Our research customers want a tabletop six-axis force-feedback arm. You hold a grip, move it freely, and it pushes back, for virtual assembly trials and for steering robots at a distance. It's a premium instrument, so feel comes before cost. We'd build about 40 a year and look after them for years, so whatever wears must be replaceable on a bench.

The hand should reach 940 mm from the turning axis and sweep a metre sideways, with 100° of tilt and 240° of twist at the wrist. I want 9.5 N held for as long as the user likes and 30 N for a short push, both at 630 mm from the turning axis. Hands move at up to 2 m/s. With the power off the arm must neither drop nor feel heavy, even with grips 80 g lighter or heavier than ours. Letting go, or pressing the emergency stop, must take the force away. One person carries it, so 12 kg, on 360 x 470 mm of table. It works indoors in quiet rooms, so no fan. It should stand free at the held force out to full reach. For harder pushes, customers bolt it down from under the table with four M8 bolts on a 200 mm square.

Some things are fixed: an external 48 V supply of 540 W at most, RJ45 to the host, and the threaded size 12 circular connector for grips, with ten contacts and a 26.2 mm square flange. We're a small precision machine shop. Plastic moulds will never pay at this volume, and one technician assembles everything with hand tools.

# The design

**What the hand asks of each joint**

Two links of 500 mm give the reach. They never straighten fully: the smallest fold is 38°, which puts the wrist centre 950 mm from the yaw axis.

If each in-plane motor sets the absolute angle of one link, its lever to the wrist is always 500 mm. Holding 9.5 N then takes 9.5 x 0.5 = 4.75 N m, and 30 N takes 15 N m. Sideways at 630 mm, yaw needs 6.0 and 18.9 N m. About 90 mm out on the grip, the wrist needs 9.5 x 0.09 = 0.86 N m.

**Multiplying torque without gear feel**

A 40 mm ironless motor gives 0.19 N m continuously, so direct drive falls short 25 times. A gearbox of that ratio would put tooth friction and play into every movement of the hand.

A rope on a small capstan has neither. The shoulder wheels have a rope radius of 100 mm and the capstan 3.95 mm, a ratio of 25.3: 0.19 x 25.3 = 4.8 N m. The yaw sector at 150 mm gives 38:1 and 7.2 N m. Peaks are 17 and 21 N m.

At 17 N m the tight side carries 100 N of preload plus half of 170 N, or 185 N. One rope for that would be 1.2 mm thick. At the same bend ratio its capstan would be about 20 mm across, and the sustained force would drop to 4 N. So one 0.5 mm stainless rope is laced to and fro in six strands of 31 N each, against a breaking load of 144 N. The capstan is still only 16 rope diameters across, so ropes are wearing parts.

The capstans are 42CrMo4, with a helical groove and an outboard bearing, because a motor shaft alone should not carry the rope's pull. Each rope is laced between a bollard and a toggle that a nut draws in. A spring takes up the slack as the rope beds in.

**Keeping the elbow motor at the shoulder**

A 0.51 kg motor at the elbow would add 0.51 x 9.81 x 0.5 = 2.5 N m at the shoulder, and inertia with it. Both motors therefore sit low in the turret, one on each of two 10 mm milled cheeks. The second wheel turns freely on the shoulder axis and works the forearm through a link.

The upper arm tube, 57.15 x 1.2 mm aluminium, stands 20 mm behind its axes. A belt round equal pulleys would need a radius under 7.4 mm to keep both runs inside, and would pull 17 / 0.0074 = 2.3 kN. A push link on 32 mm cranks fits. At the end of travel its lever shrinks to 32 x cos 52° = 19.7 mm. Peak torque plus an estimated 3.5 N m of forearm weight gives 20.5 / 0.0197 = 1.04 kN. The 13 x 9.5 mm link of 7075 buckles at about 2.6 kN.

**Weightless with the power off**

The arm's weight asks an estimated 12 N m at the shoulder, far beyond the motor's 4.8. A counterweight at 100 mm would weigh 12 kg, the whole allowance. Each wheel instead has a spiral spring that pulls a cord on a peg. The reel stands nearly under the shoulder axis, so the moment follows the arm's angle.

A screw moves each peg between 38 and 54 mm radius to suit other grips. From its 45 mm setting, the elbow peg can shed at least 3.5 x 7/45 = 0.54 N m. An 80 g lighter grip needs 0.46.

**A light wrist**

Torques here are small, so three 20 W actuators with 50:1 strain-wave gears serve, at 1 N m rated and 3.1 peak. Their friction will be felt more than the ropes', and the controller must compensate for it, which it can't do with the power off.

The roll actuator lies in the elbow. The pitch actuator lies in a box near it and works the wrist through a carbon rod on 26 mm levers. That keeps 145 g a further 348 mm back from the wrist. The third actuator sits behind the wrist centre, where it helps to balance the grip. The forearm is a 22 x 19 mm carbon tube. A 30 N push at the grip bends it with about 12 N m, or 26 MPa.

**Standing on the table**

A 12 mm aluminium plate carries everything. The turret turns in two 40 mm bore bearings, 41.5 mm apart. Ten feet stand at the rim, the front ones about 148 mm from the yaw axis, because the forearm reaches forward. Four threaded posts take the M8 bolts.

**Making forty a year**

Most structural parts are milled or turned from 6061, or from 7075 where small sections work hard; the axles are 42CrMo4. Bearing seats that share a piece are cut in one chucking or set-up. Shells, domes and grip parts are laser-sintered PA12, which needs no mould and allows wells, webs and ducts. The elbow housing and wrist bracket are A356 investment castings, as their thin cup and curved arm would waste a large block. Motors, actuators, bearings, ropes, connectors and carbon tubes are bought.

**Leads through six moving joints**

The drive board hangs under the plate, with the sockets for supply, RJ45 and stop button at its rear edge. Leads rise through the 28 mm bore of the yaw spindle. The harness stands in a free loop at the shoulder, runs up the tube and hangs in an outside loop that serves elbow and roll. Short loops cross the wrist.

The motor supply passes a relay and two transistors in series. A proximity sensor in the grip switches off the transistors, and the stop chain opens the relay as well. The encoders stay live. The stop button is a bought latching one with a break contact, in a box of its own that is packed with every arm; only its socket is in the model so far. It stands by the free hand, and its lead plugs in at the rear; pulling the plug opens the chain too.

**Putting it together and keeping it running**

The yaw bearing goes on the plate. The upper arm is built with its link inside, then set between the cheeks; wheels, ropes and balancers follow. Turret, yaw drive, upper shell and domes go on next, then the electronics, lower shell, forearm, wrist and grip.

The largest bearing is gripped with an estimated 4 MPa, so at a friction of 0.15 it takes 4 x π x 52 x 7 x 0.15 = 690 N to press in. Turned sleeves do this by hand, drawn by a long screw or, where none passes, pushed by a screw clamp.

Four screws release the domes for work on the shoulder ropes. The rear two lie about 165 mm deep and need a long key. A new yaw rope is slower work, since the upper shell must come off over the arm.

**Check against the brief**

- Reach 940 mm: met, 950 mm to the wrist centre. Sweep: met, 1.34 m at full reach.
- Wrist: met, 120° of tilt and 270° of twist.
- 9.5 N held at 630 mm: just missed at the wrist centre, pending a test. The motors give 9.6 N in plane and 11.5 N sideways, but the estimated balance error can take 0.4 N of the first. Missed with the grip pointing outward, where the longer lever leaves (4.8 - 0.2) / 0.58 = 7.9 N. The shoulder and elbow motors must hold (9.5 x 0.58 + 0.2) / 25.3 = 0.23 N m, which adds weight, and the turret must make room for them, as the present ones end 1 mm short of the opposite wheels. At 940 mm the sideways force is 7.7 N.
- 30 N peak: met at the wrist centre, 33 N. Just missed with the grip pointing outward, 29 N; those motors must peak at 17.6 / 25.3 = 0.70 N m.
- 2 m/s: met; the slowest case at the wrist centre is 2.9 m/s, sideways with the arm drawn in.
- No drop, and grips 80 g either way: to be tested. The estimated balance error is 0.2 N m. The unpowered wrist gears may feel heavy: their drag must be measured at the grip and, if it is too much, a lower ratio with stronger motors worked out.
- Force off on release or stop: to be tested.
- 12 kg: missed, estimated at 13.7 kg. The plates and shells must shed the excess and what the stronger motors add; how is to be worked out.
- Table space: met, 320 x 421 mm over buttons and handle.
- Standing free: missed, as the front feet stand too far back. They must move forward into the 49 mm of table length left and, for an arm turned aside, outward into the 40 mm of width; how plate and shell follow them is to be worked out. It must then be tested once the excess weight is off, with little margin expected. A switch at the bolts must bar harder pushes until they are in; its place is to be worked out too.
- M8 square, RJ45 and grip connector: met, with four M8 threads on a 200 mm square, an RJ45 socket, and a size 12 connector with ten contacts and a 26.2 mm flange.
- 540 W: to be tested. Rated motor power adds up to 3 x 150 + 3 x 20 = 510 W, before losses; the stronger shoulder and elbow motors may take it past 540 W. The drive board must then cap the total, and the force that this leaves is to be worked out.
- No fan: met; motor temperature is to be tested.
- Bench service: met for the shoulder ropes, slow for yaw. The ropes' life, and the change of cords, bearings, gears and harness, are to be tried before release.
- No plastic moulds: met. Hand tools: met for the bearings, as sleeves with a screw or clamp give the 690 N that the largest pressed one needs. The dowels and stop pins need more, up to an estimated 180 x π x 5 x 24 x 0.15 = 10 kN for each wheel dowel; lighter fits or a way to press them are to be worked out.
- Cost: not costed.

In the cast elbow housing, the milled recess round the axle has a 1.5 mm radius at its floor, as cracks could start in a square corner. One more weak spot is the sharp inside corner where the housing's neck meets its cup. It must be rounded too, as a crack could drop the forearm; how the blend clears the tube's seam and the cover is to be worked out.

**Weak, heavy and apt to tip**

The changes that are still open above are not yet in the model that follows. The feet, bolt switch, dowel fits, corner at the elbow's neck, motors and their room, and excess weight hold up its release.

design.py (build123d, millimetres) builds the pieces and their assembly, and ends with product, the parts list, where each made piece names the folder of its shop programs. Its other words: bodies: what moves as one, the first standing still; joins: how the copies of a body hold; joints: a tree, each at 0 in the pose drawn; holds_by: the pair that keeps a setting, or hand, or load; stops: copies that meet at the end of a range; loops: pins that close a linkage; couples: gears, screws, belts and cables; springs: their two ends; cables: drawn only; order: each copy with the way it comes from, and how far; show: about six seconds of the product at work; yearly: how many are made in a year; spec: the ratings, loads, sizes and flows of such a product; drives: what moves each axis; tools: tool points with their payload. Part 1 of 5:

FILE: design.py
"""Six-axis cable-driven haptic master arm: capstan drives for yaw, shoulder and elbow, strain-wave actuators in the wrist."""

import math
from functools import cache

from build123d import *


# Axes and pose
SEAM_Z = 61
SHOULDER_Z = SEAM_Z + 143
UPPER_ARM, FOREARM = 500, 500
TUBE_BACK = 20  # the upper arm tube lies behind its two axes, round the elbow link
FOREARM_UP, FOREARM_SIDE = 15, 47  # the forearm passes over the elbow axis, beside the upper arm
LEAN, DIP, ROLL, PITCH, TWIST = 16.5, 46.5, -62, 72, -10  # upper arm from upright, forearm under level, wrist
YAW_RANGE, RISE_RANGE, DIP_RANGE, FOLD_RANGE = (-45, 45), (0, 100), (-10, 90), (38, 138)
ROLL_RANGE, PITCH_RANGE, TWIST_RANGE = (-165, 165), (30, 150), (-135, 135)
RISE, FOLD = 90 - LEAN, 90 - LEAN + DIP
CRANK_ANGLE = FOLD - 90

# Standard parts: pitch, clearance hole, cap head diameter, its key, button head diameter, its key
METRIC = {2.5: (0.45, 2.9, 4.5, 2, 4.7, 1.5), 3: (0.5, 3.4, 5.5, 2.5, 5.7, 2), 4: (0.7, 4.5, 7, 3, 7.6, 2.5), 5: (0.8, 5.5, 8.5, 4, 9.5, 3), 6: (1, 6.6, 10, 5, 10.5, 4), 8: (1.25, 9, 13, 6, 14, 5)}
SUNK_HEAD = 2.24  # ISO 10642 head, in diameters
LEAD = 0.4  # lead-in chamfer of seats and shafts
GLUE, PRESS, JOURNAL, PILOT = 0.1, 0.02, 0.005, 0.03  # on the diameter: play of a bonded socket, grip of a pressed ring or pin, grip of a shaft in its bearing, play of a pilot
# Ball bearings: bore, outside, width, flange diameter, flange width
F6808, F688 = (40, 52, 7, 54, 1.5), (8, 16, 5, 18, 1.1)
B7202, B3802, B6802, B6702 = (15, 35, 11, 0, 0), (15, 24, 7, 0, 0), (15, 24, 5, 0, 0), (15, 21, 4, 0, 0)
B608, B626, B625, B624, B684 = (8, 22, 7, 0, 0), (6, 19, 6, 0, 0), (5, 16, 5, 0, 0), (4, 13, 6, 0, 0), (4, 9, 4, 0, 0)
SLIP, BOND = 0.01, 0.02  # on the diameter: play of a journal that slides into its bearing, and of one that retaining compound holds there
DOWEL_FLOAT = 1  # beside a pilot or another dowel, a dowel enters a slot that is this much longer than wide, and bears on its flanks
SPOT_D = 4  # the spot face on which a slanting M3 hole is started
STOP_PIN, BUFFER_D = 8, 12  # each stop is a hardened pin in a polyurethane sleeve
STOPS = {"Yaw": (60, 48), "Wheel": (28, 18), "Elbow": (16, 6)}  # lengths of pin and sleeve
DRIVE_PIN = 5  # two dowels carry the torque of each wheel and of the forearm drum
WRIST_PIN, WRIST_PIN_L, TRACK_W = 2.5, 8, 3.4  # each wrist stop is a hardened pin that runs in a curved track
CLOCK_PIN, CLOCK_PIN_L = 3, 6  # a pin sets the turn and the depth of each bonded tube before the glue cures

# Base
BASE_R, FLANK, TAIL_X, TAIL_R = 160, 26, 209, 8  # round front, straight flanks at this angle, square tail
SKIRT_Z, DECK_Z, DECK_R, SHELL = 2, 111, 18, 3
TOWER_Z, TOWER_R, TOWER_X, TOWER_TOP_X = 230, 14, 80, 203
TOWER_LOW, TOWER_HIGH = (83, 64), (68, 52)  # half widths, front and back
RECESS_W, RECESS_R, RECESS_Z, RECESS_ROUND = 90, 134, 31.5, 6
SKIRT_ROUND, TOWER_BLEND = 3, 4
PLATE_Z, PLATE_T = 34, 12
PLATE_TOP, PLATE_INSET = PLATE_Z + PLATE_T, 3.6
HANDLE_Y, HANDLE_D, HANDLE_OUT = 55, 17, 45
BUTTON_Z, BUTTON_X, BUTTON_WALL, BUTTON_TRAVEL = (47, 19), -159.5, 4, 2.5
FEET = [(x, s * y) for x, y in ((-145, 31), (-118, 89), (-82, 123), (75, 118), (168, 70)) for s in (1, -1)]  # at the rim all round the front, where the arm leans
SHELL_POSTS = [(x, s * y) for x, y in ((-132, 62), (118, 107)) for s in (1, -1)]
SHELL_HOLE, POST_HOLE = 5, 4.8  # wide holes for the M4 screws, in the lower shell and in the plate, take up the scatter of the printed shells
MOUNT_SQUARE, MOUNT_D, MOUNT_THREAD, MOUNT_Z = 200, 16, 8, 1  # four M8 bolts from under the table draw these posts down on it
BOARD_X, BOARD_L, BOARD_W, BOARD_T, BOARD_GAP = 129, 152, 96, 1.6, 20
BOARD_HOLES = [(-71, -43), (-71, 0), *[(x, y) for x in (0, 71) for y in (-43, 43)]]
BOARD_Z = PLATE_Z - BOARD_GAP - BOARD_T
BOARD_PLUGS = {"yaw": (-14, 48), "shoulder": (-76, 14.5), "elbow": (-76, -14.5), "roll": (-76, 36.2), "harness": (21, -48), "power button": (28, 48), "calibration button": (38, 48)}  # mouths
PEG_IN, PEGS_APART = 4.7, {"yaw": 7.7, "shoulder": 7.7, "elbow": 7.7, "roll": 7.7, "harness": 19.7}  # the two pegs of each Micro-Fit socket
HOST_PEGS = [(65, -27.7), (65, -16.3)]
PANEL_W, PANEL_H, PANEL_T, PANEL_Z, PANEL_SCREW = 76, 36, 1.52, 26, 32
PANEL_HOLES = [(s * PANEL_SCREW, PLATE_Z + PLATE_T / 2 - PANEL_Z) for s in (1, -1)]
# The openings pass the plugs' bodies: RJ45 with its latch, MSTB 2,5/2-ST-5,08 (10.2 x 15) for 48 V, MC 1,5/2-ST-3,5 (7.8 x 11.1) for the stop chain
PORTS = [(-22, -6, 18, 18), (2, -4, 13, 18), (22, -6, 10, 14)]  # y, z, wide, high
PLATE_WINDOWS = [(82, 128, 21, 72), (52, 130, 90, 160)]  # radii and angles
BASE_CLIP = (44, -54, 240)  # the harness is clipped under the plate: x, y, the way to the screw

# Capstan drives
MOTOR_D, MOTOR_L, ENCODER_D, ENCODER_L = 40, 71, 34, 16  # 150 W ironless motor with a 10,000 count encoder
MOTOR_PILOT, MOTOR_CIRCLE, MOTOR_SHAFT, MOTOR_SHAFT_L = 15, 22, 6, 10
MOTOR_RATED, MOTOR_RPM = 0.19, 3300  # N m
ROPE_D, ROPE_LEAD, STRANDS, WRAPS = 0.5, 0.55, 6, 3  # one rope is laced to and fro, so that its strands share the load; each takes these turns in the capstan's helical groove
# 100 N of tension and the 170 N of peak torque give 31 N a strand, of the 144 N that break it. The capstan is 16 rope diameters across.
STRAND_PITCH = (WRAPS + 1) * ROPE_LEAD  # one turn of the groove stays free between two strands
CAPSTAN_D, CAPSTAN_PITCH, CAPSTAN_HUB = 7.75, 3.95, 14  # over the groove's crests, radius of the rope's centre line, hub
CAPSTAN_Z, CAPSTAN_SCREW_Z = (2.5, 11, 37.5), 6.5  # from the motor's face: hub, its shoulder, the drum's end
GROOVE_FLOOR, GROOVE_FROM = 0.3, CAPSTAN_Z[1] + (CAPSTAN_HUB - CAPSTAN_D) / 2 + 2 * ROPE_LEAD
OUTBOARD_Z, OUTBOARD_W, OUTBOARD_FOOT, OUTBOARD_SCREW_Y = (38, 44.5), 22, (-24, -12), 6  # the bracket that bears the capstan's free end
OUTBOARD_SCREWS = [(sum(OUTBOARD_FOOT) / 2, s * OUTBOARD_SCREW_Y) for s in (1, -1)]
ROPE_GATE, ROPE_LIP, RIM_T = 12.4, 5, 6  # the notches that the strands come in by, the radius of their lips, the thickness of a raised rim
SECTOR_PITCH, WHEEL_PITCH, CAPSTAN_OFF = 150, 100, 5  # rope centre lines; the capstan's axis stands this far outside
YAW_RATIO, WHEEL_RATIO = SECTOR_PITCH / CAPSTAN_PITCH, WHEEL_PITCH / CAPSTAN_PITCH
# The strands are 13.2 wide, and walk 3.9 along a wheel's rim and 5.2 along the sector's. Each end comes in at the height that the right-hand groove lays it at:
# one to a toggle in the middle of the plate, the other to a bollard on the side of the raised rim.
SPOOL_D, SPOOL_CORE = 12, 9  # of bollard and toggle
BOLLARD_IN, BOLLARD_H, BOLLARD_FLANGE, BOLLARD_POCKET, BOLLARD_FLOOR = 26, 12, 1.5, 18, 6  # from the rim, high, its flanges, its pocket, what is left under it
TOGGLE_IN, TOGGLE_L, TOGGLE_GROOVE, TOGGLE_STUD = 18, 14, (4, 6.2), (-3, 37)  # from the rim, long, its two grooves from the middle, its stud's ends
TENSION_LUG, TENSION_WINDOW = (31, 38), (28, 20)  # from the rim; the room behind the lug for the nut and its spanner
# The nut draws the toggle in until the spring's washer sits on a spacer, and on to the full tension: the drive is then rigid. As the rope beds in, the spring (69 N, 9 N a mm) keeps it taut.
TENSION_WIRE, TENSION_D, TENSION_COILS, TENSION_FREE, TENSION_FITTED = 1.2, 9.2, 4.5, 17.5, 10
WASHER_T, TENSION_TRAVEL = 0.8, TENSION_LUG[0] - TOGGLE_IN - SPOOL_D / 2

# Yaw
HOUSING_Z, HOUSING_TOP, HOUSING_D, HOUSING_FLANGE, HOUSING_CIRCLE = 26, 71.5, 62, 88, 76
SPINDLE_END, SPINDLE_BORE, SPINDLE_FLANGE, SPINDLE_PILOT, SPINDLE_CIRCLE = 16, 28, 66, 34, 56
TURRET_Z, TURRET_T, TURRET_R, SECTOR_HALF, SECTOR_W = 80, 14, 130, 63, 22
TURRET_TOP = TURRET_Z + TURRET_T
YAW_STOP_R, YAW_GATE = 143, 57  # radius of the stops, angle of the rope's notches
YAW_MOTOR_X, YAW_MOTOR_Z = SECTOR_PITCH + CAPSTAN_OFF, 109
SECTOR_R, WHEEL_R = SECTOR_PITCH - ROPE_D / 2, WHEEL_PITCH - ROPE_D / 2
SPINDLE_TOP, BUSH_L = TURRET_Z + 4, 12  # a split rubber bush grips the leads in the spindle's top
BUSH_HOLES = {"harness": (7, 3), "roll": (4.5, 9.5), "shoulder": (-7, 3), "elbow": (-1, -8)}
LEAD_D = {"harness": 6, "roll": 3, "shoulder": 4.5, "elbow": 4.5, "yaw": 4.5}
STAND_X, STAND_W, STAND_SCREW_Y = (135, 181, 199), 44, 13  # nose, column front, column back

# Turret and dome
DOME_R, DOME_SLOT, DOME_ROUND, DOME_GAP, DOME_WALL = 127, 31, 22, 1.5, 2.4
DOME_FLOOR = [(-200, -158), (-32, 2), (200, 96)]  # the floor of the slot, from the shoulder axis
DOME_COVE, DOME_EDGE = 24, 17  # the radius between the slot's floor and its sides; beside the hub the sides end square, this far over the floor
DOME_RIB = [(-14, 90, 87, -1.5), (-34, 90, 85, 1), (-57, 90, 75, 3.5), (-76, 94, 51, 4.5), (-85, 98, 18, 4.5), (-84, 98, -12, 3), (-80, 99, -30, 0.8), (-76, 101, -42, -1.5)]  # x, y, z, height
DOME_SCREW, DOME_WELL = (104, 10), (13, 8.5, 4)  # each half is held from above, by two screws in wells in the floor of the slot: outside, inside, floor
CHEEK_Y, CHEEK_T, CHEEK_SCREWS, CHEEK_DOWELS = 37, 10, (-42, 26), (-74, -8)
CHEEK_PIN, CHEEK_PIN_L, CHEEK_PIN_OUT = 5, 16, 6  # two dowels are pressed into each foot, and stand out into a hole and a slot of the plate
CHEEK_FOOT = TURRET_TOP - SHOULDER_Z
MOTOR_ANGLE, STOP_ANGLE, STOP_R = -125, 45, 55
WHEEL_Y, WHEEL_T, WHEEL_WEB, WHEEL_W, WHEEL_HUB = 51, 14, 8, 20, 27
WHEEL_GATES = (180, 198)  # for toggle and bollard
TRUNNION_PILOT, TRUNNION_COLLAR, TRUNNION_CIRCLE, TRUNNION_SINK = 20, 44, 30, 2

# Balancers
PEG_R, PEG_TRAVEL, PEG_D, SLIDER = 46, 8, 7, (31, 10, 7.8)
TRIM_Z, TRIM_SEAT, TRIM_SOCKET = 3.6, 84, 3.5  # the trim screw's axis, its head's seat, and from there to the ball end of its key
TRIM_KEY, TRIM_SLANT, TRIM_GROOVE_L = 4, 22, 16  # the key's groove slants out through the wheel's inner face, and so passes beside the rope
BARREL, BARREL_T, BARREL_BORE, BARREL_FLOOR, BARREL_Y, BARREL_SCREW, BARREL_FOOT_Z = 66, 30, 60, 3.9, 80, 27, 12
BARREL_DROP, BARREL_LID_T = SHOULDER_Z - TURRET_TOP - BARREL / 2, 7.5
LID_HOLES = [(x * BARREL_SCREW, y * BARREL_SCREW) for x, y in ((1, 1), (1, -1), (-1, -1))]
CORD_D, CORD_Y, REEL_D, REEL_W, REEL_FLANGE = 1.5, 74, 22.5, 4, 28  # 7 x 49 stainless cord, 300 N at most of the 1300 N that break it
CRIMP_R, CRIMP_D = 7, 5  # the cord's crimp lies in a pocket in the reel's face, under the groove
CORD_HOLE, CORD_SPOT, CORD_SPOT_X = 2, 3, 7.2  # the cord's way out of the pocket; its spot face, and that from the axis
SPRING_W, ARBOR_FLAT, ARBOR_HEX, ARBOR_HEX_L = 24, 3.2, 5, 5.5
# Each spring's tail leaves the barrel at the top, and is clamped on a ledge by a steel plate and two screws that pass through it.
LEDGE_Y, LEDGE_FROM, TAIL_L, TAIL_SCREW, TAIL_SCREWS_APART, CLAMP_L, CLAMP_T = 28.3, 15, 32, 26, 12, 16, 3.04
SPRING_Z = BARREL_FLOOR + 1
TAIL_HOLES = [(-TAIL_SCREW, LEDGE_Y, SPRING_Z + (SPRING_W + s * TAIL_SCREWS_APART) / 2) for s in (1, -1)]
# Each reel stands aside, so that its cord leaves right under the shoulder axis. The pull then grows with the distance to the peg, and its moment follows the arm's weight.
# The springs give 463 and 148 N mm a radian, under 870 MPa. With a socket on the arbor's hexagon they are wound 0.4 turn (arm fully back) and 1.05 turns (forearm fully up), and held while the cords are hooked on.
# They then carry the weight of the links, with the pegs near the middle of their slots.
SPRINGS = {"Shoulder": (1.1, 11, 13, 48.5), "Elbow": (0.7, 9, 10, 45)}  # strip thickness, turns, reel aside, radius that the peg is trimmed to

# Upper arm and elbow
TUBE_D, TUBE_WALL, TUBE_FROM, TUBE_TO, SPIGOT_L, SPIGOT_BORE = 57.15, 1.2, 40, 57, 30, 47
SPIGOT_D = round(TUBE_D - 2 * TUBE_WALL - 0.15, 2)
NECK_CORE_X, NECK_CORE_END = 21, 24  # the cast neck's core lies toward the link
NECK_SEAM = (3.5, 0.8, 0.5)  # a ring round the neck: from the tube, wide, deep
HUB_HALF, HUB_FRONT, HUB_BACK, HUB_SLOT = 29, 24, 50, (-17, 35, 1, 22.5)  # slot: x from, y to, z from and to
GUARD_R, GUARD_BACK, GUARD_STEP, GUARD_T = 52, 69, -58, 2.5  # radii in front and behind, angle of the step between them
GUARD_SCREWS = [((-1, 0, 0), (-HUB_FRONT, 26, -12)), ((-1, 0, 0), (-HUB_FRONT, 8, 12)), ((1, 0, 0), (HUB_BACK, 24, -12))]  # way and place on the hub
# From the spindle's bush to a clip on the hub, harness and roll lead stand in a free loop 143 long, whose tightest bend over the shoulder's range is R19.
GUARD_WINDOW, GUARD_WINDOW_Z = (200, 298), (-16, 0)  # the loop swings in it
HUB_FLAT, HUB_CLIP_Z, HUB_PORT = 27.5, -6, (32.5, -7, 12)  # the clip's flat from the axis, its ring; the way on into the tube: x, z, diameter
LOOP = [(-3, -97, 136), (-21, -81.5, 132), (-29, -60, 81), (-15, -41.5, 28), (7.5, -34, 20)]  # x and z from the shoulder axis, heading
CLIP_W, CLIP_T, CLIP_REACH, CLIP_LEGS = 10, 1.2, 8, 2.6  # nylon P-clips: wide, thick, from the cable to the screw, over both legs
AXLE_D, AXLE_FLANGE, AXLE_END, AXLE_RECESS, BOSS_Z = 15, 40, 20, 42, (-21, 1)
BOSS_D, BOSS_LIP, AXLE_PAIR_Z = 41, 31, 0  # the pair of bearings slides in from the recess, up to a lip at this height
AXLE_SEAT = B7202[1] + BOND  # retaining compound holds the pair against a pull away from the lip, and leaves its preload as ground
CRANK_R, CRANK_Z, CRANK_HUB, CRANK_TIP, CRANK_PIN, KEY, KEY_L = 32, (AXLE_PAIR_Z, 12.5, 20.5), 24, 18, 8, 5, 16
STUD_HEAD, STUD_Z = 11.5, (3, 4.7, 11.7, 17)  # the crank pin: its head, the bearing's two faces, the floor of its socket
LINK_W, LINK_T, LINK_EYE, LINK_Z = 13, 9.5, 27, 2.7
ELBOW_R, ELBOW_WALL, ELBOW_FLOOR, ELBOW_Z, ELBOW_SLOT_R = 50, 2.5, 5, (-28, 26), 36
ELBOW_STOP, ELBOW_PORT, PORT_D = 20, -125, 7  # angles on the forearm drum
COVER_T, COVER_SKIN, COVER_BOSS, COVER_CROWN, COVER_RISE = 4, 2.5, 40, 28, 5
COVER_SCREWS, FAR_COVER_TURN = [(24.5, 248), (44.3, 286)], -110  # radius, angle
SLEEVE_D, HARNESS_EXIT, HARNESS_ANGLE, HARNESS_HOLE = 8, 68, 130, 11  # the harness's braided sleeve; under the elbow axis; round the tube from its back
DRUM_Y, DRUM_H, DRUM_PAD, DRUM_LUG = 29, 35, 4.5, (56.5, -121, -99, 18)  # lug: radius, angles, height

# Forearm
GEAR_D, GEAR_L, SERVO_D, SERVO_L = 28, 16, 22, 72  # 20 W actuator with a size 8 strain-wave gear
SERVO_PILOT, SERVO_CIRCLE, SERVO_SHAFT, SERVO_SHAFT_L, SERVO_WALL = 10, 15, 6, 14, 3
SERVO_PIN, SERVO_PIN_L, SERVO_PIN_Z = 2.5, 12, 10.5  # a spring pin through each hub and shaft carries torque and pull
SERVO_PLUG_Z = 7 - SERVO_L  # the keyed socket for winding and encoder is sunk in the motor's side
ROOT_FROM, ROOT_FACE, ROOT_TO, ROOT_D, ROOT_END_D = 20, 36, 130.5, 31, 34
ROOT_WAIST = [(27.6, 68), (26, 88), (26.6, 106), (30.5, 115)]  # diameter, distance from the elbow
ROLL_PIN_Z, ROLL_REAR_Z, ROLL_FLANGE, ROLL_DOWEL_R = ROOT_FACE + SERVO_PIN_Z, 56, 24, 9.3
ROLL_FRONT_Z, ROLL_STOP_R = ROOT_TO - 3, 14.2  # the front bearing's face, and the stop's radius
ROOT_SCREW = (20.8, 145, 41)  # under the drum's cover: radius of its head, angle, distance from the elbow
BOX_Z, BOX_L, BOX_Y, BOX_X, BOX_LID, BOX_R = 131, 60, (-48, 51), (-15, 15), 6, 3
BOX_PIN, BOX_PIN_L, BOX_SLOT_Z = 3, 6, 6.5  # the dowel that clocks the box on the roll shaft, and the floor of its slot
BOX_FLOOR, BOX_WALL, BOX_CORE, BOX_PASSAGE, BOX_PAD = 1.7, 3, 14, (9.5, 39), 4.2
LID_SCREWS = [(46, 55), (1.5, 6), (-43, 55)]  # y, z
BOX_SOCKET = (31, 47.5)  # y, z
BOX_SEAM = (-3, 0.5, 0.3)  # a line round the box: x, wide, deep
PITCH_AT = (1, 21)  # the crank shaft in the box: x, z
ARM_TUBE_D, ARM_TUBE_BORE, ARM_TUBE_FROM, ARM_TUBE_TO = 22, 19, 172, 394
ARM_TUBE_PINS = (ARM_TUBE_FROM + 9, ARM_TUBE_TO - 9)
LEVER_R, LEVER_HUB, LEVER_TIP, LEVER_T, LEVER_Y, LEVER_BACK = 26, 20, 10, 7, -53, 8
LEVER_PIN_Z = SERVO_PIN_Z + LEVER_Y - BOX_Y[0] - BOX_WALL
PITCH_STOP_R, PITCH_STOP_IN, PITCH_TRACK = 11, 4.2, 2.5  # the stop's radius, its depth in the lever, its track's depth in the bracket
ROD_D, ROD_Y, ROD_END_D, ROD_END_W, ROD_END_L, ROD_SOCKET = 8, -66, 12, 10.4, 17.5, 9
ROD_L = math.hypot(FOREARM - BOX_Z - PITCH_AT[1], PITCH_AT[0])

# Wrist and grip
BRACKET_Z, BRACKET_D, BRACKET_EYE, BRACKET_Y = (375, 404), 28, 24, (-51.4, -33.1)
BRACKET_ARM = [(-3, 389, 80, 20, 22), (-15, 391, 68, 22, 23), (-28, 399, 50, 22, 22), (-39, 413, 28, 20, 20), (-45, 433, 9, 18, 19), (-46.5, 456, 0, 16, 18), (-45, 478, -6, 15, 17), (-42.5, 497, -8, 14, 15)]  # y, z, turn, thick, wide
BRACKET_SOCKETS, BRACKET_PAD, BRACKET_PAD_W, BRACKET_WAY = [(-21, 395), (-33, 403)], 15, 16, 398.5
CARRIER_D, CARRIER_Z, CARRIER_FACE, CARRIER_BOSS, CARRIER_END = 33, (-33, 8.2), -11, 16, -30
PITCH_COLLAR, PITCH_SHAFT_END, PITCH_PIN = (10.4, 2), 16.5, (3, 14, 25)  # the shaft's collar seats on the carrier; its pin: diameter, length, place
CARRIER_SCREW_Z, HOOD_END, HOOD_VENTS = -30.1, -88, (-48, -57, -66, -75)
HOOD_WALL, KEEL_W, KEEL_R = 1.8, 9, 23  # the duct under the hood, for the lead
TOOL_D, TOOL_Z, TOOL_THREAD, TOOL_SOCKET_Z, TOOL_PIN_Z = 30, (-4, 8.7, 28), 22, 17.5, CARRIER_FACE + SERVO_PIN_Z
TOOL_THREAD_L, TOOL_FLAT, TOOL_LOCK_Z = 5.5, 10, 25  # the socket is screwed in until its flat faces a set screw, which clocks it; its lock nut then draws the thread tight
LOCK_NUT, LOCK_NUT_T, TOOL_SEAT = 32, 3, 1.4
TOOL_ROOM = 17  # for the slack of the wires
TWIST_STOP_R, TWIST_TRACK = 14.25, 2.2  # the track leaves a tab on the spindle, at its seam with the carrier
NUT_D, NUT_Z, NUT_LOBES = 49, (32, 42), 10
FLANGE, FLANGE_Z, FLANGE_HOLE = 26.2, (50, 53), 10.3  # square flange of a threaded circular connector of the MIL-DTL-26482 pattern, shell size 12, insert 12-10
GRIP_ROWS = [(53, 0, 0, 32, 42, 3.6), (68, 2.5, -4, 33, 44, 3.3), (86, 2, 12, 32, 43, 3), (104, -5, 32, 29, 38, 2.6), (121, -20, 50, 27, 30, 2.2), (137, -42, 58, 27, 27, 2), (154, -73, 61, 28, 28, 2)]  # z, x, turn, thick, wide, fullness
GRIP_WALL, GRIP_FRONT = 2.2, 6
LID_SEAM = [(59.5, 7.5), (76, 9.5), (98, 5), (116, -6), (127, -17)]  # z, x
GRIP_SCREWS, GRIP_POST_X, GRIP_SCREW_X = [(13.5, 64.5), (-13.5, 64.5)], 9.5, 12.5  # y, z
KEY_AT, KEY_TILT, KEY_PITCH, KEY_SIZE, KEY_BOARD = (16.6, 90), 16, 10.5, (20, 6), -13.5
GRIP_BOARD, GRIP_BOARD_HOLE, GRIP_BOARD_LEAD, GRIP_BOARD_FOIL, KEY_TRAVEL = (34, 29), 13, (-14.5, 8), (14, 7), 0.25
KEY_LUGS = {0: (-3, -2.5), 1.5: (-4, -4.1)}  # by how much lower a key stands: the tops of its lugs, 0.2 under the lid
FOIL_ROW, FOIL_L, FOIL_T = 4, 30, 0.1  # the dead-man electrode lines the shell under the fingers
# Push-pull connectors: the socket's thread and pitch, the plug's diameter and length, the height of its elbow, its arm, the bend relief's length, the collet for the lead
SIZE_0B, SIZE_2B = (9, 0.75, 11, 25, 19, 19, 22, 5.2), (15, 1, 15, 32, 23, 22, 28, 9.2)
SOCKET_H, TALL_SOCKET_H = 3, 8.5
# The sockets go in wired and unturned, and the flats on their shanks set the keyway: a set screw bears on those of size 0B, and the 2B has a hole of its shape and a back nut.
SHANKS, SOCKET_PLAY = {SIZE_0B: (5, 8.2), SIZE_2B: (7.5, 13.5)}, 0.1  # long, across the flats
SOCKET_LOCK, SET_SCREW_L = 3, 4  # the set screws' depth under the seats in bracket and spindle
BRACKET_SPOT, TOOL_SPOT = 11.3, 8  # their spot faces, from the sockets' axes

# Frames of the links
NEAR, FAR = Rot(90, 0, 0), Rot(-90, 0, 0)
SHOULDER = Pos(0, 0, SHOULDER_Z)
SIDES = [SHOULDER * Rot(0, 0, turn) * NEAR for turn in (0, 180)]  # shoulder drive, elbow drive
WHEELS = [side * Rot(0, 0, turn) for side, turn in zip(SIDES, (-RISE, 180 - DIP))]
TRIM_WAY = Pos(TRIM_SEAT + TRIM_SOCKET, 0, TRIM_Z) * Rot(0, 90 + TRIM_SLANT, 0)  # in a wheel; z runs out along the trim screw's key
ARM = SHOULDER * Rot(0, -LEAN, 0)
HUB, ELBOW = ARM * NEAR, ARM * Pos(0, 0, UPPER_ARM) * NEAR
AXLES = [joint * Rot(0, 0, CRANK_ANGLE) for joint in (HUB, ELBOW)]
SWING = ARM * Pos(0, 0, UPPER_ARM) * Rot(0, LEAN - 90 - DIP, 0)
DRUM = SWING * Pos(0, DRUM_Y, 0) * FAR
FORE = SWING * Pos(FOREARM_UP, FOREARM_SIDE, 0)
ROLLED = FORE * Rot(0, 0, ROLL)
BOX = ROLLED * Pos(0, 0, BOX_Z)
WRIST = ROLLED * Pos(0, 0, FOREARM) * Rot(0, PITCH, 0)
DRIVER = BOX * Pos(PITCH_AT[0], 0, PITCH_AT[1]) * Rot(0, PITCH, 0)
GRIP = WRIST * Rot(0, 0, TWIST)
KEYS = Plane((KEY_AT[0], 0, KEY_AT[1]), (-math.sin(math.radians(KEY_TILT)), 0, math.cos(math.radians(KEY_TILT))), (math.cos(math.radians(KEY_TILT)), 0, math.sin(math.radians(KEY_TILT))))

UP, DOWN = (Align.CENTER, Align.CENTER, Align.MIN), (Align.CENTER, Align.CENTER, Align.MAX)
CUT = Mode.SUBTRACT


def polar(r, angle):
    return r * math.cos(math.radians(angle)), r * math.sin(math.radians(angle))


def ring(d, count, start=0):
    return [polar(d / 2, start + k * 360 / count) for k in range(count)]


def at_z(z, points=((0, 0),)):
    return [(x, y, z) for x, y in points]


def facing(way, *points):
    """Places on a face whose outward normal is `way`."""
    return [Plane(point, z_dir=way).location for point in points]


def bore(d, depth, lead=0.0):
    """A round hole from the current places inward, with its lead-in."""
    Cylinder(d / 2, depth, align=DOWN, mode=CUT)
    if lead:
        Cone(d / 2, d / 2 + lead, lead, align=DOWN, mode=CUT)


def drilled(d, depth):
    """A blind hole that ends in the drill's point."""
    bore(d, depth)
    with Locations((0, 0, -depth)):
        Cone(0, d / 2, 0.3 * d, align=DOWN, mode=CUT)


def tapped(size, depth):
    """A blind thread, with the core hole that the tap needs under it."""
    pitch = METRIC[size][0]
    bore(size, depth)
    bore(round(size - pitch + 0.001, 2 if size < 3 else 1), depth + 2 * pitch)


def countersunk(size, depth):
    bore(METRIC[size][1], depth)
    Cone(size / 2, size * SUNK_HEAD / 2, size * (SUNK_HEAD - 1) / 2, align=DOWN, mode=CUT)


def dowel_slot(d, depth):
    """A slot along x, from the current places inward."""
    wide = d + 2 * SLIP
    with BuildSketch(mode=Mode.PRIVATE) as slot:
        SlotCenterToCenter(DOWEL_FLOAT, wide)
    add(Solid.extrude(slot.sketch.face(), (0, 0, -depth)), mode=CUT)


def seat(bearing):
    """The bore for an outer ring; small ones sit lighter, and lie against a flange or shoulder."""
    return bearing[1] - (PRESS if bearing[1] > 25 else PRESS / 2)


def profile(*corners):
    """The half section of a turned piece, from corners (diameter, z) or (diameter, z, chamfer); a negative chamfer is a radius."""
    with BuildSketch(Plane.XZ) as half:
        with BuildLine():
            Polyline([(c[0] / 2, c[1]) for c in corners], close=True)
        make_face()
        for d, z, *edge in corners:
            if edge:
                corner = half.vertices().sort_by_distance((d / 2, z, 0))[0]
                chamfer(corner, edge[0]) if edge[0] > 0 else fillet(corner, -edge[0])
    return half.sketch


def fan(inner, outer, start, end, radius=0.0, margin=0.0):
    """Part of a ring between two angles; its straight sides stand `margin` outside them."""
    a = [start - math.degrees(math.asin(margin / r)) for r in (inner, outer)]
    b = [end + math.degrees(math.asin(margin / r)) for r in (inner, outer)]
    with BuildSketch() as part:
        with BuildLine():
            ThreePointArc(polar(inner, a[0]), polar(inner, (start + end) / 2), polar(inner, b[0]))
            Line(polar(inner, b[0]), polar(outer, b[1]))
            ThreePointArc(polar(outer, b[1]), polar(outer, (start + end) / 2), polar(outer, a[1]))
            Line(polar(outer, a[1]), polar(inner, a[0]))
        make_face()
        if radius:
            fillet(part.vertices(), radius)
    return part.sketch.faces()[0] if part.sketch.faces()[0].normal_at().Z > 0 else -part.sketch.faces()[0]


def track(r, start, end):
    """The way of a wrist stop's pin, whose centre goes from one angle to the other."""
    short = math.degrees((TRACK_W - WRIST_PIN) / 2 / r)
    with BuildSketch() as way:
        with BuildLine():
            middle = ThreePointArc(polar(r, start + short), polar(r, (start + end) / 2), polar(r, end - short))
        SlotArc(middle, TRACK_W)
    return way.sketch


def teardrop(big, small, length):
    """Two circles `length` apart along x, joined by their tangents."""
    turn = math.degrees(math.acos((big - small) / 2 / length))
    a, b = polar(big / 2, turn), polar(small / 2, turn)
    with BuildSketch() as drop:
        with BuildLine():
            ThreePointArc(a, (-big / 2, 0), (a[0], -a[1]))
            Line((a[0], -a[1]), (length + b[0], -b[1]))
            ThreePointArc((length + b[0], -b[1]), (length + small / 2, 0), (length + b[0], b[1]))
            Line((length + b[0], b[1]), a)
        make_face()
    return drop.sketch


def oval(plane, wide, high, fullness):
    """A section between an ellipse (2) and a rectangle."""
    bent = lambda v: math.copysign(abs(round(v, 9)) ** (2 / fullness), v)
    points = [Vector(wide / 2 * bent(math.sin(k * math.pi / 8)), high / 2 * bent(math.cos(k * math.pi / 8))) for k in range(16)]
    return Wire([plane * Edge.make_spline(points, periodic=True, parameters=list(range(17)))])


# Standard parts
def socket_screw(size, length, head, key, key_z):
    tip = 0.12 * size
    with BuildPart() as screw:
        revolve(profile((0, -length), (size, -length, tip), *head), Axis.Z)
        with BuildSketch(Plane.XY.offset(key_z)):
            RegularPolygon(key / 2, 6, major_radius=False)
        extrude(amount=size, mode=CUT)
    return screw.part


@cache
def make_cap_screw(size, length):
    _, _, head, key, _, _ = METRIC[size]
    return socket_screw(size, length, [(size, 0), (head, 0), (head, size, size / 10), (0, size)], key, 0.45 * size)


@cache
def make_button_screw(size, length):
    _, _, _, _, head, key = METRIC[size]
    crown = [(head, 0.08 * size), (0.91 * head, 0.22 * size), (0.7 * head, 0.42 * size), (0.44 * head, 0.55 * size)]
    return socket_screw(size, length, [(size, 0), (head, 0), *crown, (0, 0.55 * size)], key, 0.2 * size)


@cache
def make_sunk_screw(size, length):
    return socket_screw(size, length, [(size, -size * (SUNK_HEAD - 1) / 2), (size * SUNK_HEAD, 0), (0, 0)], METRIC[size][5], -0.44 * size)


@cache
def make_set_screw(size, length):
    return socket_screw(size, length, [(size, 0), (0, 0)], size / 2, -0.39 * length)


@cache
def make_stud(size, length):
    with BuildPart() as stud:
        revolve(profile((0, -length), (size, -length, size / 10), (size, 0), (0, 0)), Axis.Z)
    return stud.part


@cache
def make_tapping_screw(length, d=2.2, head=4.2):
    with BuildPart() as screw:
        revolve(profile((0, -length), (0.4, -length), (d, 0.8 * d - length), (d, 0), (head, 0), (head, 1), (2.8, 1.8), (0, 1.8)), Axis.Z)
        with Locations((0, 0, 1.8)):
            Box(2.2, 0.5, 1, align=DOWN, mode=CUT)
            Box(0.5, 2.2, 1, align=DOWN, mode=CUT)
    return screw.part


@cache
def make_dowel(d, length):
    with BuildPart() as dowel:
        revolve(profile((0, 0), (d, 0, d / 10), (d, length, d / 10), (0, length)), Axis.Z)
    return dowel.part


@cache
def make_spring_pin(d, length):
    """Centred on its origin, along y; its slot lies in the line of the load."""
    with BuildPart() as pin:
        with BuildSketch(Plane.XZ):
            Circle(d / 2)
            Circle(0.3 * d, mode=CUT)
            Rectangle(d, 0.3, align=(Align.MIN, Align.CENTER), mode=CUT)
        extrude(amount=length / 2, both=True)
    return pin.part


@cache
def make_nylon_nut():
    with BuildPart() as nut:
        with BuildSketch():
            RegularPolygon(3.5, 6, major_radius=False)
            Circle(2, mode=CUT)
        extrude(amount=3.2)
        revolve(profile((4, 3.2), (6.6, 3.2), (6.6, 5, 0.5), (4, 5)), Axis.Z)
    return nut.part


@cache
def make_clip(d):
    """A P-clip; the cable runs along y, and the screw stands on +x."""
    r, bend, screw = (d + CLIP_T) / 2, 1 + CLIP_T / 2, d / 2 + CLIP_REACH
    axis, upper, end = r + CLIP_T / 2, CLIP_LEGS - CLIP_T / 2, screw + CLIP_W / 2
    fall = math.degrees(math.asin((axis - upper - bend) / (r + bend)))
    knee = polar(r + bend, fall)[0]
    with BuildPart() as clip:
        with BuildLine(Plane.XZ) as path:
            Line((end, CLIP_T / 2), (0, CLIP_T / 2))
            CenterArc((0, axis), r, -90, -270 - fall)
            CenterArc((knee, upper + bend), bend, 180 - fall, 90 + fall)
            Line((knee, upper), (end, upper))
        with BuildSketch(Plane((end, 0, CLIP_T / 2), (0, 1, 0), (-1, 0, 0))):
            Rectangle(CLIP_W, CLIP_T)
        sweep(path=path.line)
        with Locations((screw, 0, CLIP_LEGS)):
            bore(4.4, CLIP_LEGS)
        fillet(clip.edges().filter_by(Axis.Z).group_by(Axis.X)[-1], 4)
    return clip.part


def make_spindle_bush():
    with BuildPart() as bush:
        revolve(profile((0, -BUSH_L), (SPINDLE_BORE + 0.4, -BUSH_L, 1), (SPINDLE_BORE + 0.4, 0), (SPINDLE_PILOT - 1, 0), (SPINDLE_PILOT - 1, 2, -0.7), (0, 2)), Axis.Z)
        for name, (x, y) in BUSH_HOLES.items():
            with Locations((x, y, 2)):
                bore(LEAD_D[name], BUSH_L + 2, 0.5)
    return bush.part


@cache
def make_sleeve(inside, outside, start, end):
    with BuildPart() as sleeve:
        revolve(profile((inside, start), (outside, start), (outside, end), (inside, end)), Axis.Z)
    return sleeve.part


@cache
def make_inner_ring(size):
    """A bearing stands on z = 0, its flange at the top."""
    d, outside, wide, _, _ = size
    return make_sleeve(d, d + 0.32 * (outside - d), 0, wide)


@cache
def make_outer_ring(size):
    d, outside, wide, flange, lip = size
    race, shield = d + 0.75 * (outside - d), d + 0.32 * (outside - d) + 0.2
    rim = [(outside, wide - lip), (flange, wide - lip), (flange, wide)] if flange else [(outside, wide, 0.3)]
    with BuildPart() as outer:
        revolve(profile((race, 0), (outside, 0, 0.3), *rim, (race, wide), (race, wide - 0.3), (shield, wide - 0.3), (shield, 0.3), (race, 0.3)), Axis.Z)
    return outer.part


@cache
def make_sheave():
    """The outer ring of a bearing with a V groove."""
    d, outside, wide, _, _ = B624
    with BuildPart() as sheave:
        add(make_outer_ring(B624))
        revolve(profile((outside - 2, wide / 2), (outside + 1, wide / 2 - 1.5), (outside + 1, wide / 2 + 1.5)), Axis.Z, mode=CUT)
    return sheave.part


def make_key():
    """DIN 6885 B, square ends."""
    with BuildPart() as key:
        Box(KEY, KEY, KEY_L, align=(Align.MIN, Align.CENTER, Align.MIN))
        chamfer(key.edges().filter_by(Axis.Z), 0.3)
    return key.part


@cache
def make_standoff(size, length, flats, stud):
    with BuildPart() as post:
        with BuildSketch():
            RegularPolygon(flats / 2, 6, major_radius=False)
        extrude(amount=length)
        Cylinder(size / 2, stud, align=DOWN)
        with Locations((0, 0, length)):
            bore(size, 2.5 * size)
    return post.part


def make_supply_socket():
    """A shrouded header for a two-pole terminal plug, 5.08 pitch; it opens toward +x."""
    with BuildPart() as socket:
        Box(12, 12.2, 8.6, align=(Align.MAX, Align.CENTER, Align.MIN))
        with Locations((0, 0, 4.3)):
            Box(8, 10.4, 6.4, align=(Align.MAX, Align.CENTER, Align.CENTER), mode=CUT)
        with Locations((-8, 2.54, 3.8), (-8, -2.54, 3.8)):
            Box(6.5, 1, 1, align=(Align.MIN, Align.CENTER, Align.CENTER))
    return socket.part


def make_stop_socket():
    """A smaller header of the same kind, 3.5 pitch, for the stop button's plug."""
    with BuildPart() as socket:
        Box(9.2, 8.4, 7.2, align=(Align.MAX, Align.CENTER, Align.MIN))
        with Locations((0, 0, 3.6)):
            Box(6.5, 7, 5.4, align=(Align.MAX, Align.CENTER, Align.CENTER), mode=CUT)
        with Locations((-6.5, 1.75, 3.2), (-6.5, -1.75, 3.2)):
            Box(5, 0.8, 0.8, align=(Align.MIN, Align.CENTER, Align.CENTER))
    return socket.part


def make_host_socket():
    """A shielded RJ45 socket; it opens toward +x, and its two pegs enter the board."""
    with BuildPart() as socket:
        Box(21.3, 16, 13.4, align=(Align.MAX, Align.CENTER, Align.MIN))
        with Locations((0, 0, 3.6)):
            Box(13, 11.9, 7, align=(Align.MAX, Align.CENTER, Align.MIN), mode=CUT)
        with Locations((0, 0, 1.6)):  # room for the plug's latch
            Box(13, 6.2, 3, align=(Align.MAX, Align.CENTER, Align.MIN), mode=CUT)
        with Locations(*[(x - BOARD_L / 2, y - PORTS[0][0], 0) for x, y in HOST_PEGS]):
            Cylinder(1.5, BOARD_T + 1, align=DOWN)
    return socket.part


@cache
def make_foot():
    with BuildPart() as foot:
        revolve(profile((4.3, 0), (20, 0), (17, -10, -1), (9, -10), (9, -2.8), (4.3, -2.8)), Axis.Z)
    return foot.part


def make_handle():
    """A bridge handle; two M6 screws pass through its legs."""
    with BuildPart() as handle:
        with BuildLine() as path:
            FilletPolyline((0, HANDLE_Y), (HANDLE_OUT, HANDLE_Y), (HANDLE_OUT, -HANDLE_Y), (0, -HANDLE_Y), radius=11)
        with BuildSketch(Plane.YZ):
            with Locations((HANDLE_Y, 0)):
                Circle(HANDLE_D / 2)
        sweep(path=path.line)
        with Locations(*facing((1, 0, 0), *[(HANDLE_OUT + 10, s * HANDLE_Y, 0) for s in (1, -1)])):
            bore(6.6, HANDLE_OUT + 10)
            bore(10.6, HANDLE_OUT + 10 - 18)
    return handle.part


@cache
def make_button_body():
    with BuildPart() as body:
        revolve(profile((0, -26), (14, -26), (14, -15), (16, -15), (16, 0), (18, 0), (18, 2, 0.8), (12.2, 2), (12.2, -3.1), (0, -3.1)), Axis.Z)
        with Locations(*[(x, 0, -26) for x in (-4, 0, 4)]):
            Box(0.5, 2.8, 7, align=DOWN)
    return body.part


@cache
def make_button_cap():
    with BuildPart() as cap:
        revolve(profile((0, -0.5), (12, -0.5), (12, 2.3, -0.4), (0, 2.3)), Axis.Z)
    return cap.part


@cache
def make_button_nut():
    with BuildPart() as nut:
        with BuildSketch(Plane.XY.offset(-2)):
            RegularPolygon(9, 6, major_radius=False)
            Circle(8.04, mode=CUT)
        extrude(amount=-3)
    return nut.part


def make_spindle_nut():
    """A slotted precision lock nut, M40 x 1.5, whose nose bears on the inner ring."""
    with BuildPart() as nut:
        revolve(profile((40, 0), (43.5, 0), (43.5, -1), (54, -1, 0.5), (54, -7, 0.5), (40, -7)), Axis.Z)
        with PolarLocations(27, 4):
            Box(5, 6, 16, mode=CUT)
    return nut.part


@cache
def make_motor():
    end = -MOTOR_L - ENCODER_L
    with BuildPart() as motor:
        revolve(profile((0, end), (ENCODER_D, end, 1), (ENCODER_D, -MOTOR_L), (MOTOR_D, -MOTOR_L, 1), (MOTOR_D, 0, 0.5), (MOTOR_PILOT, 0), (MOTOR_PILOT, 2, 0.3), (MOTOR_SHAFT + 0.1, 2), (MOTOR_SHAFT + 0.1, -6),
                        (22, -6), (22, 8 - MOTOR_L), (0, 8 - MOTOR_L)), Axis.Z)
        with Locations(*ring(MOTOR_CIRCLE, 4, 45)):
            bore(3, 5.5)
        with Locations((0, MOTOR_D / 2, end + 8)):  # keyed socket for winding and encoder
            Box(14, 12, 8)
    return motor.part


@cache
def make_rotor():
    with BuildPart() as rotor:
        revolve(profile((0, 8.1 - MOTOR_L), (21.8, 8.1 - MOTOR_L), (21.8, -6.1), (MOTOR_SHAFT, -6.1), (MOTOR_SHAFT, MOTOR_SHAFT_L, 0.4), (0, MOTOR_SHAFT_L)), Axis.Z)
        with Locations((MOTOR_SHAFT / 2 + 1.5, 0, 4)):
            Box(4, 8, 20, align=UP, mode=CUT)
    return rotor.part


@cache
def make_actuator():
    with BuildPart() as case:
        revolve(profile((0, -SERVO_L), (SERVO_D, -SERVO_L, 1), (SERVO_D, -GEAR_L), (GEAR_D, -GEAR_L, 0.5), (GEAR_D, 0, 0.5), (SERVO_PILOT, 0), (SERVO_PILOT, 1.5, 0.3), (SERVO_SHAFT + 0.1, 1.5), (SERVO_SHAFT + 0.1, -6),
                        (20, -6), (20, -13), (0, -13)), Axis.Z)
        with Locations(*ring(SERVO_CIRCLE, 4, 45)):
            bore(2.5, 4.5)
        with Locations((-SERVO_D / 2, 0, SERVO_PLUG_Z)):
            Box(9, 4.6, 9, mode=CUT)
    return case.part


@cache
def make_actuator_output():
    with BuildPart() as output:
        revolve(profile((0, -12.9), (19.8, -12.9), (19.8, -6.1), (SERVO_SHAFT, -6.1), (SERVO_SHAFT, SERVO_SHAFT_L, 0.4), (0, SERVO_SHAFT_L)), Axis.Z)
        with Locations((SERVO_SHAFT / 2 + 1.5, 0, 5)):
            Box(4, 8, 20, align=UP, mode=CUT)
        with Locations(*facing((0, 1, 0), (0, SERVO_SHAFT / 2, SERVO_PIN_Z))):
            bore(SERVO_PIN, SERVO_SHAFT)
    return output.part

@cache
def make_rope(pitch, wrap=360):
    """The strands round the wheel, crossed, and their turns round the capstan that stands on +x."""
    apart, strands = pitch + CAPSTAN_OFF, [(k - (STRANDS - 1) / 2) * STRAND_PITCH for k in range(STRANDS)]
    turn = math.degrees(math.acos((pitch + CAPSTAN_PITCH) / apart))
    with BuildPart() as rope:
        with BuildSketch(Plane.XZ.rotated((0, 0, -wrap / 2))):
            with Locations(*[(pitch, z) for z in strands]):
                Circle(ROPE_D / 2)
        revolve(axis=Axis.Z, revolution_arc=wrap)
        with BuildSketch(Plane.XZ):
            with Locations((apart + CAPSTAN_PITCH, 0)):
                SlotCenterToCenter(STRANDS * STRAND_PITCH - ROPE_LEAD, ROPE_D, rotation=90)
        revolve(axis=Axis((apart, 0, 0), (0, 0, 1)))
        for way, z in ((way, z) for way in (1, -1) for z in strands):
            start, end = Vector(*polar(pitch, way * turn), z), Vector(apart, 0, z) - Vector(polar(CAPSTAN_PITCH, way * turn))
            with Locations(Plane((start + end) / 2, (0, 0, 1), end - start)):
                Box(0.6 * ROPE_D, 0.6 * ROPE_D, (end - start).length)
    return rope.part


@cache
def make_spiral_spring(thick, turns):
    """Its inner eye has a flat for the arbor; its tail leaves on +x. It runs anticlockwise outward, so the cord, which turns the arbor clockwise, winds it up."""
    first, last = 4 + thick, LEDGE_Y + thick / 2
    step = (last - first) / (2 * turns)
    edge = lambda k, side: ((first + k * step + side * thick / 2) * (-1) ** k, 0)
    with BuildPart() as spring:
        with BuildSketch():
            with BuildLine():
                for side in (1, -1):
                    for k in range(2 * turns):
                        (a, _), (b, _) = edge(k, side), edge(k + 1, side)
                        ThreePointArc((a, 0), ((a + b) / 2, (a - b) / 2), (b, 0))
                for k in (0, 2 * turns):
                    Line(edge(k, 1), edge(k, -1))
            make_face()
            Circle(first)
            with Locations((last, 0)):
                Rectangle(thick, TAIL_L, align=(Align.CENTER, Align.MIN))
        extrude(amount=SPRING_W)
        with Locations(*facing((1, 0, 0), *[(y + thick, -x, z - SPRING_Z) for x, y, z in TAIL_HOLES])):
            bore(METRIC[4][1], thick)
        with BuildSketch():
            Circle(4.02)
            with Locations((-ARBOR_FLAT - 2.02, 0)):
                Rectangle(4, 10, mode=CUT)
        extrude(amount=SPRING_W, mode=CUT)
    return spring.part


def plug_nose(size):
    """With its key and the latch that holds it in the socket."""
    d = size[0] - 3
    with BuildPart() as nose:
        revolve(profile((0, -5), (d, -5), (d, -4), (d + 0.8, -3), (d, -3), (d, 0), (0, 0)), Axis.Z)
        with Locations((d / 2, 0, 0)):
            Box(1.6, 1.5, 2.5, align=DOWN)
    return nose.part


@cache
def make_socket(size, height):
    thread, (shank, flats) = size[0], SHANKS[size]
    with BuildPart() as socket:
        Cylinder(thread / 2, shank, align=DOWN)
        Box(thread, flats, shank, align=DOWN, mode=Mode.INTERSECT)
        with BuildSketch():
            RegularPolygon(thread / 2 + 0.7, 6, major_radius=False, rotation=30)
        extrude(amount=SOCKET_H)
        Cylinder(thread / 2 + 0.5, height, align=UP)
        add(Pos(0, 0, height) * plug_nose(size), mode=CUT)
    return socket.part


def make_socket_nut():
    """A slotted ring nut, tightened from the box's open side."""
    with BuildPart() as nut:
        revolve(profile((SIZE_2B[0], 0), (18, 0), (18, 2.5), (SIZE_2B[0], 2.5)), Axis.Z)
        with Locations((0, 0, 2.5)):
            Box(20, 2, 1, align=DOWN, mode=CUT)
    return nut.part


@cache
def make_plug(size):
    """An elbow plug with a chequered sleeve; its lead leaves along +x."""
    _, _, d, long, elbow, arm, _, collet = size
    ribs = [corner for z in (4, 6.5, 9, 11.5) for corner in ((d, z), (d - 0.8, z + 0.4), (d, z + 0.8))]
    with BuildPart() as plug:
        revolve(profile((0, 0), (d - 2, 0), (d - 2, 2), (d, 2), *ribs, (d, long, 1), (0, long)), Axis.Z)
        with Locations((0, 0, 2)), PolarLocations(d / 2, 10):
            Box(0.6, 0.6, 11.5, align=UP, mode=CUT)
        add(plug_nose(size))
        with Locations(Plane((0, 0, elbow), z_dir=(1, 0, 0))):
            Cylinder(collet / 2 + 1.2, arm, align=UP)
            Cylinder(collet / 2, arm + 4, align=UP)
            with Locations((0, 0, arm + 2)):  # the bead that holds the bend relief
                Cylinder(collet / 2 + 0.6, 2, align=UP)
        with BuildSketch(Plane((d / 2 + 1.5, 0, elbow), z_dir=(1, 0, 0))):
            RegularPolygon(collet / 2 + 1.6, 6, major_radius=False)
        extrude(amount=3)
    return plug.part


@cache
def make_boot(size):
    *_, elbow, arm, long, collet = size
    with BuildPart() as boot:
        with Locations(Plane((arm, 0, elbow), z_dir=(1, 0, 0))):
            Cone(collet / 2 + 1.6, collet / 2 + 0.7, long, align=UP)
            Cylinder(collet / 2, 4, align=UP, mode=CUT)
            with Locations((0, 0, 2)):
                Cylinder(collet / 2 + 0.6, 2, align=UP, mode=CUT)
    return boot.part


@cache
def make_grommet(inside, hole, wall):
    with BuildPart() as grommet:
        revolve(profile((inside, -wall - 1), (hole + 2, -wall - 1), (hole + 2, -wall), (hole, -wall), (hole, 0), (hole + 3, 0), (hole + 3, 1.5, -0.7), (inside, 1.5, -0.7)), Axis.Z)
    return grommet.part


def make_tool_socket():
    start, (low, high) = TOOL_Z[2] - TOOL_THREAD_L, NUT_Z
    with BuildPart() as socket:
        revolve(profile((0, start), (TOOL_THREAD, start), (TOOL_THREAD, low - 0.1), (17, low - 0.1), (17, low + 2.5), (21, low + 2.5), (21, low + 4), (17, low + 4), (17, high + 4, 0.5), (0, high + 4)), Axis.Z)
        with Locations((-TOOL_FLAT, 0, start)):
            Box(4, TOOL_THREAD, low - start, align=(Align.MAX, Align.CENTER, Align.MIN), mode=CUT)
    return socket.part


def make_lock_nut():
    face = TOOL_Z[2]
    with BuildPart() as nut:
        revolve(profile((TOOL_THREAD, face), (LOCK_NUT + 3, face, 0.8), (LOCK_NUT + 3, face + LOCK_NUT_T, 0.8), (TOOL_THREAD, face + LOCK_NUT_T)), Axis.Z)
        with BuildSketch(Plane.XY.offset(face)):
            RegularPolygon(LOCK_NUT / 2, 6, major_radius=False)
        extrude(amount=LOCK_NUT_T, mode=Mode.INTERSECT)
    return nut.part


def make_ring_nut():
    low, high = NUT_Z
    with BuildPart() as nut:
        revolve(profile((17.2, low), (NUT_D, low, -1.5), (NUT_D, high - 1.5, -1.5), (30, high - 1.5), (28, high + 3), (22, high + 3), (22, low + 2.5), (17.2, low + 2.5)), Axis.Z)
        with PolarLocations(NUT_D / 2 + 3.5, NUT_LOBES):
            Cylinder(6, high + 1, align=UP, mode=CUT)
    return nut.part


def make_tool_plug():
    with BuildPart() as plug:
        revolve(profile((17.1, NUT_Z[0] + 4), (22, NUT_Z[0] + 4, 0.5), (22, FLANGE_Z[0]), (15, FLANGE_Z[0]), (15, FLANGE_Z[1] + 4), (0, FLANGE_Z[1] + 4), (0, NUT_Z[1] + 4.1), (17.1, NUT_Z[1] + 4.1)), Axis.Z)
        with BuildSketch(Plane.XY.offset(FLANGE_Z[0])):
            RectangleRounded(FLANGE, FLANGE, 3)
            with GridLocations(2 * FLANGE_HOLE, 2 * FLANGE_HOLE, 2, 2):
                Circle(1.7, mode=CUT)
        extrude(amount=FLANGE_Z[1] - FLANGE_Z[0])
    return plug.part


@cache
def make_switch():
    with BuildPart() as switch:
        Box(6, 6, 3.1, align=UP)
        Box(5.7, 5.7, 3.5, align=UP)
        with Locations((0, 0, 3.5)):
            with GridLocations(4.56, 4.56, 2, 2):
                Cylinder(0.42, 0.2, align=UP)
            bore(3.7, 1.3)
        for y in (-2.25, 2.25):
            with BuildSketch(Plane.XZ.offset(y)):
                Polygon((2.7, 1), (3.4, 1), (3.4, 0), (4.5, 0), (4.5, 0.3), (3.7, 0.3), (3.7, 1.3), (2.7, 1.3), align=None)
                mirror(about=Plane.YZ)
            extrude(amount=0.35, both=True)
    return switch.part


@cache
def make_switch_button():
    with BuildPart() as button:
        revolve(profile((0, 2.7), (3.5, 2.7), (3.5, 5, 0.15), (0, 5)), Axis.Z)
    return button.part


# Base
MOUNTS = [(a * MOUNT_SQUARE / 2, b * MOUNT_SQUARE / 2) for a in (1, -1) for b in (1, -1)]
BASE_CLIP_SCREW = tuple(Vector(BASE_CLIP[:2]) + Vector(polar(LEAD_D["harness"] / 2 + CLIP_REACH, BASE_CLIP[2])))[:2]


def base_plan(inset, tail_inset=None):
    r, tail = BASE_R - inset, TAIL_X - (inset if tail_inset is None else tail_inset)
    x, y = polar(r, 90 - FLANK)
    corner = y - (tail - x) * math.tan(math.radians(FLANK))
    with BuildSketch() as plan:
        with BuildLine():
            ThreePointArc((x, y), (-r, 0), (x, -y))
            Polyline((x, -y), (tail, -corner), (tail, corner), (x, y))
        make_face()
    return plan.sketch


def tray_body(wall):
    with BuildSketch() as plan:
        add(base_plan(wall))
        fillet(plan.vertices().group_by(Axis.X)[-1], TAIL_R - wall)
    with BuildPart() as body:
        with BuildSketch(Plane.XY.offset(SKIRT_Z + wall)) as foot:
            add(plan.sketch)
            with BuildSketch(mode=CUT) as recess:  # for a hand on each side
                Rectangle(RECESS_W + 2 * wall, 2 * BASE_R + 40)
                Circle(RECESS_R - wall, mode=CUT)
                fillet([v for v in recess.vertices() if abs(v.Y) < RECESS_R], 8 + wall)
            fillet([v for v in foot.vertices() if abs(abs(v.X) - RECESS_W / 2 - wall) < 0.01 and math.hypot(v.X, v.Y) > BASE_R - wall - 1], RECESS_ROUND - wall)
        extrude(amount=SEAM_Z - SKIRT_Z)
        if not wall:
            fillet(body.edges().group_by(Axis.Z)[0], SKIRT_ROUND)
        with BuildSketch(Plane.XY.offset(PLATE_Z if wall else RECESS_Z)):
            add(plan.sketch)
        extrude(amount=SEAM_Z - RECESS_Z + 1)
    return body.part
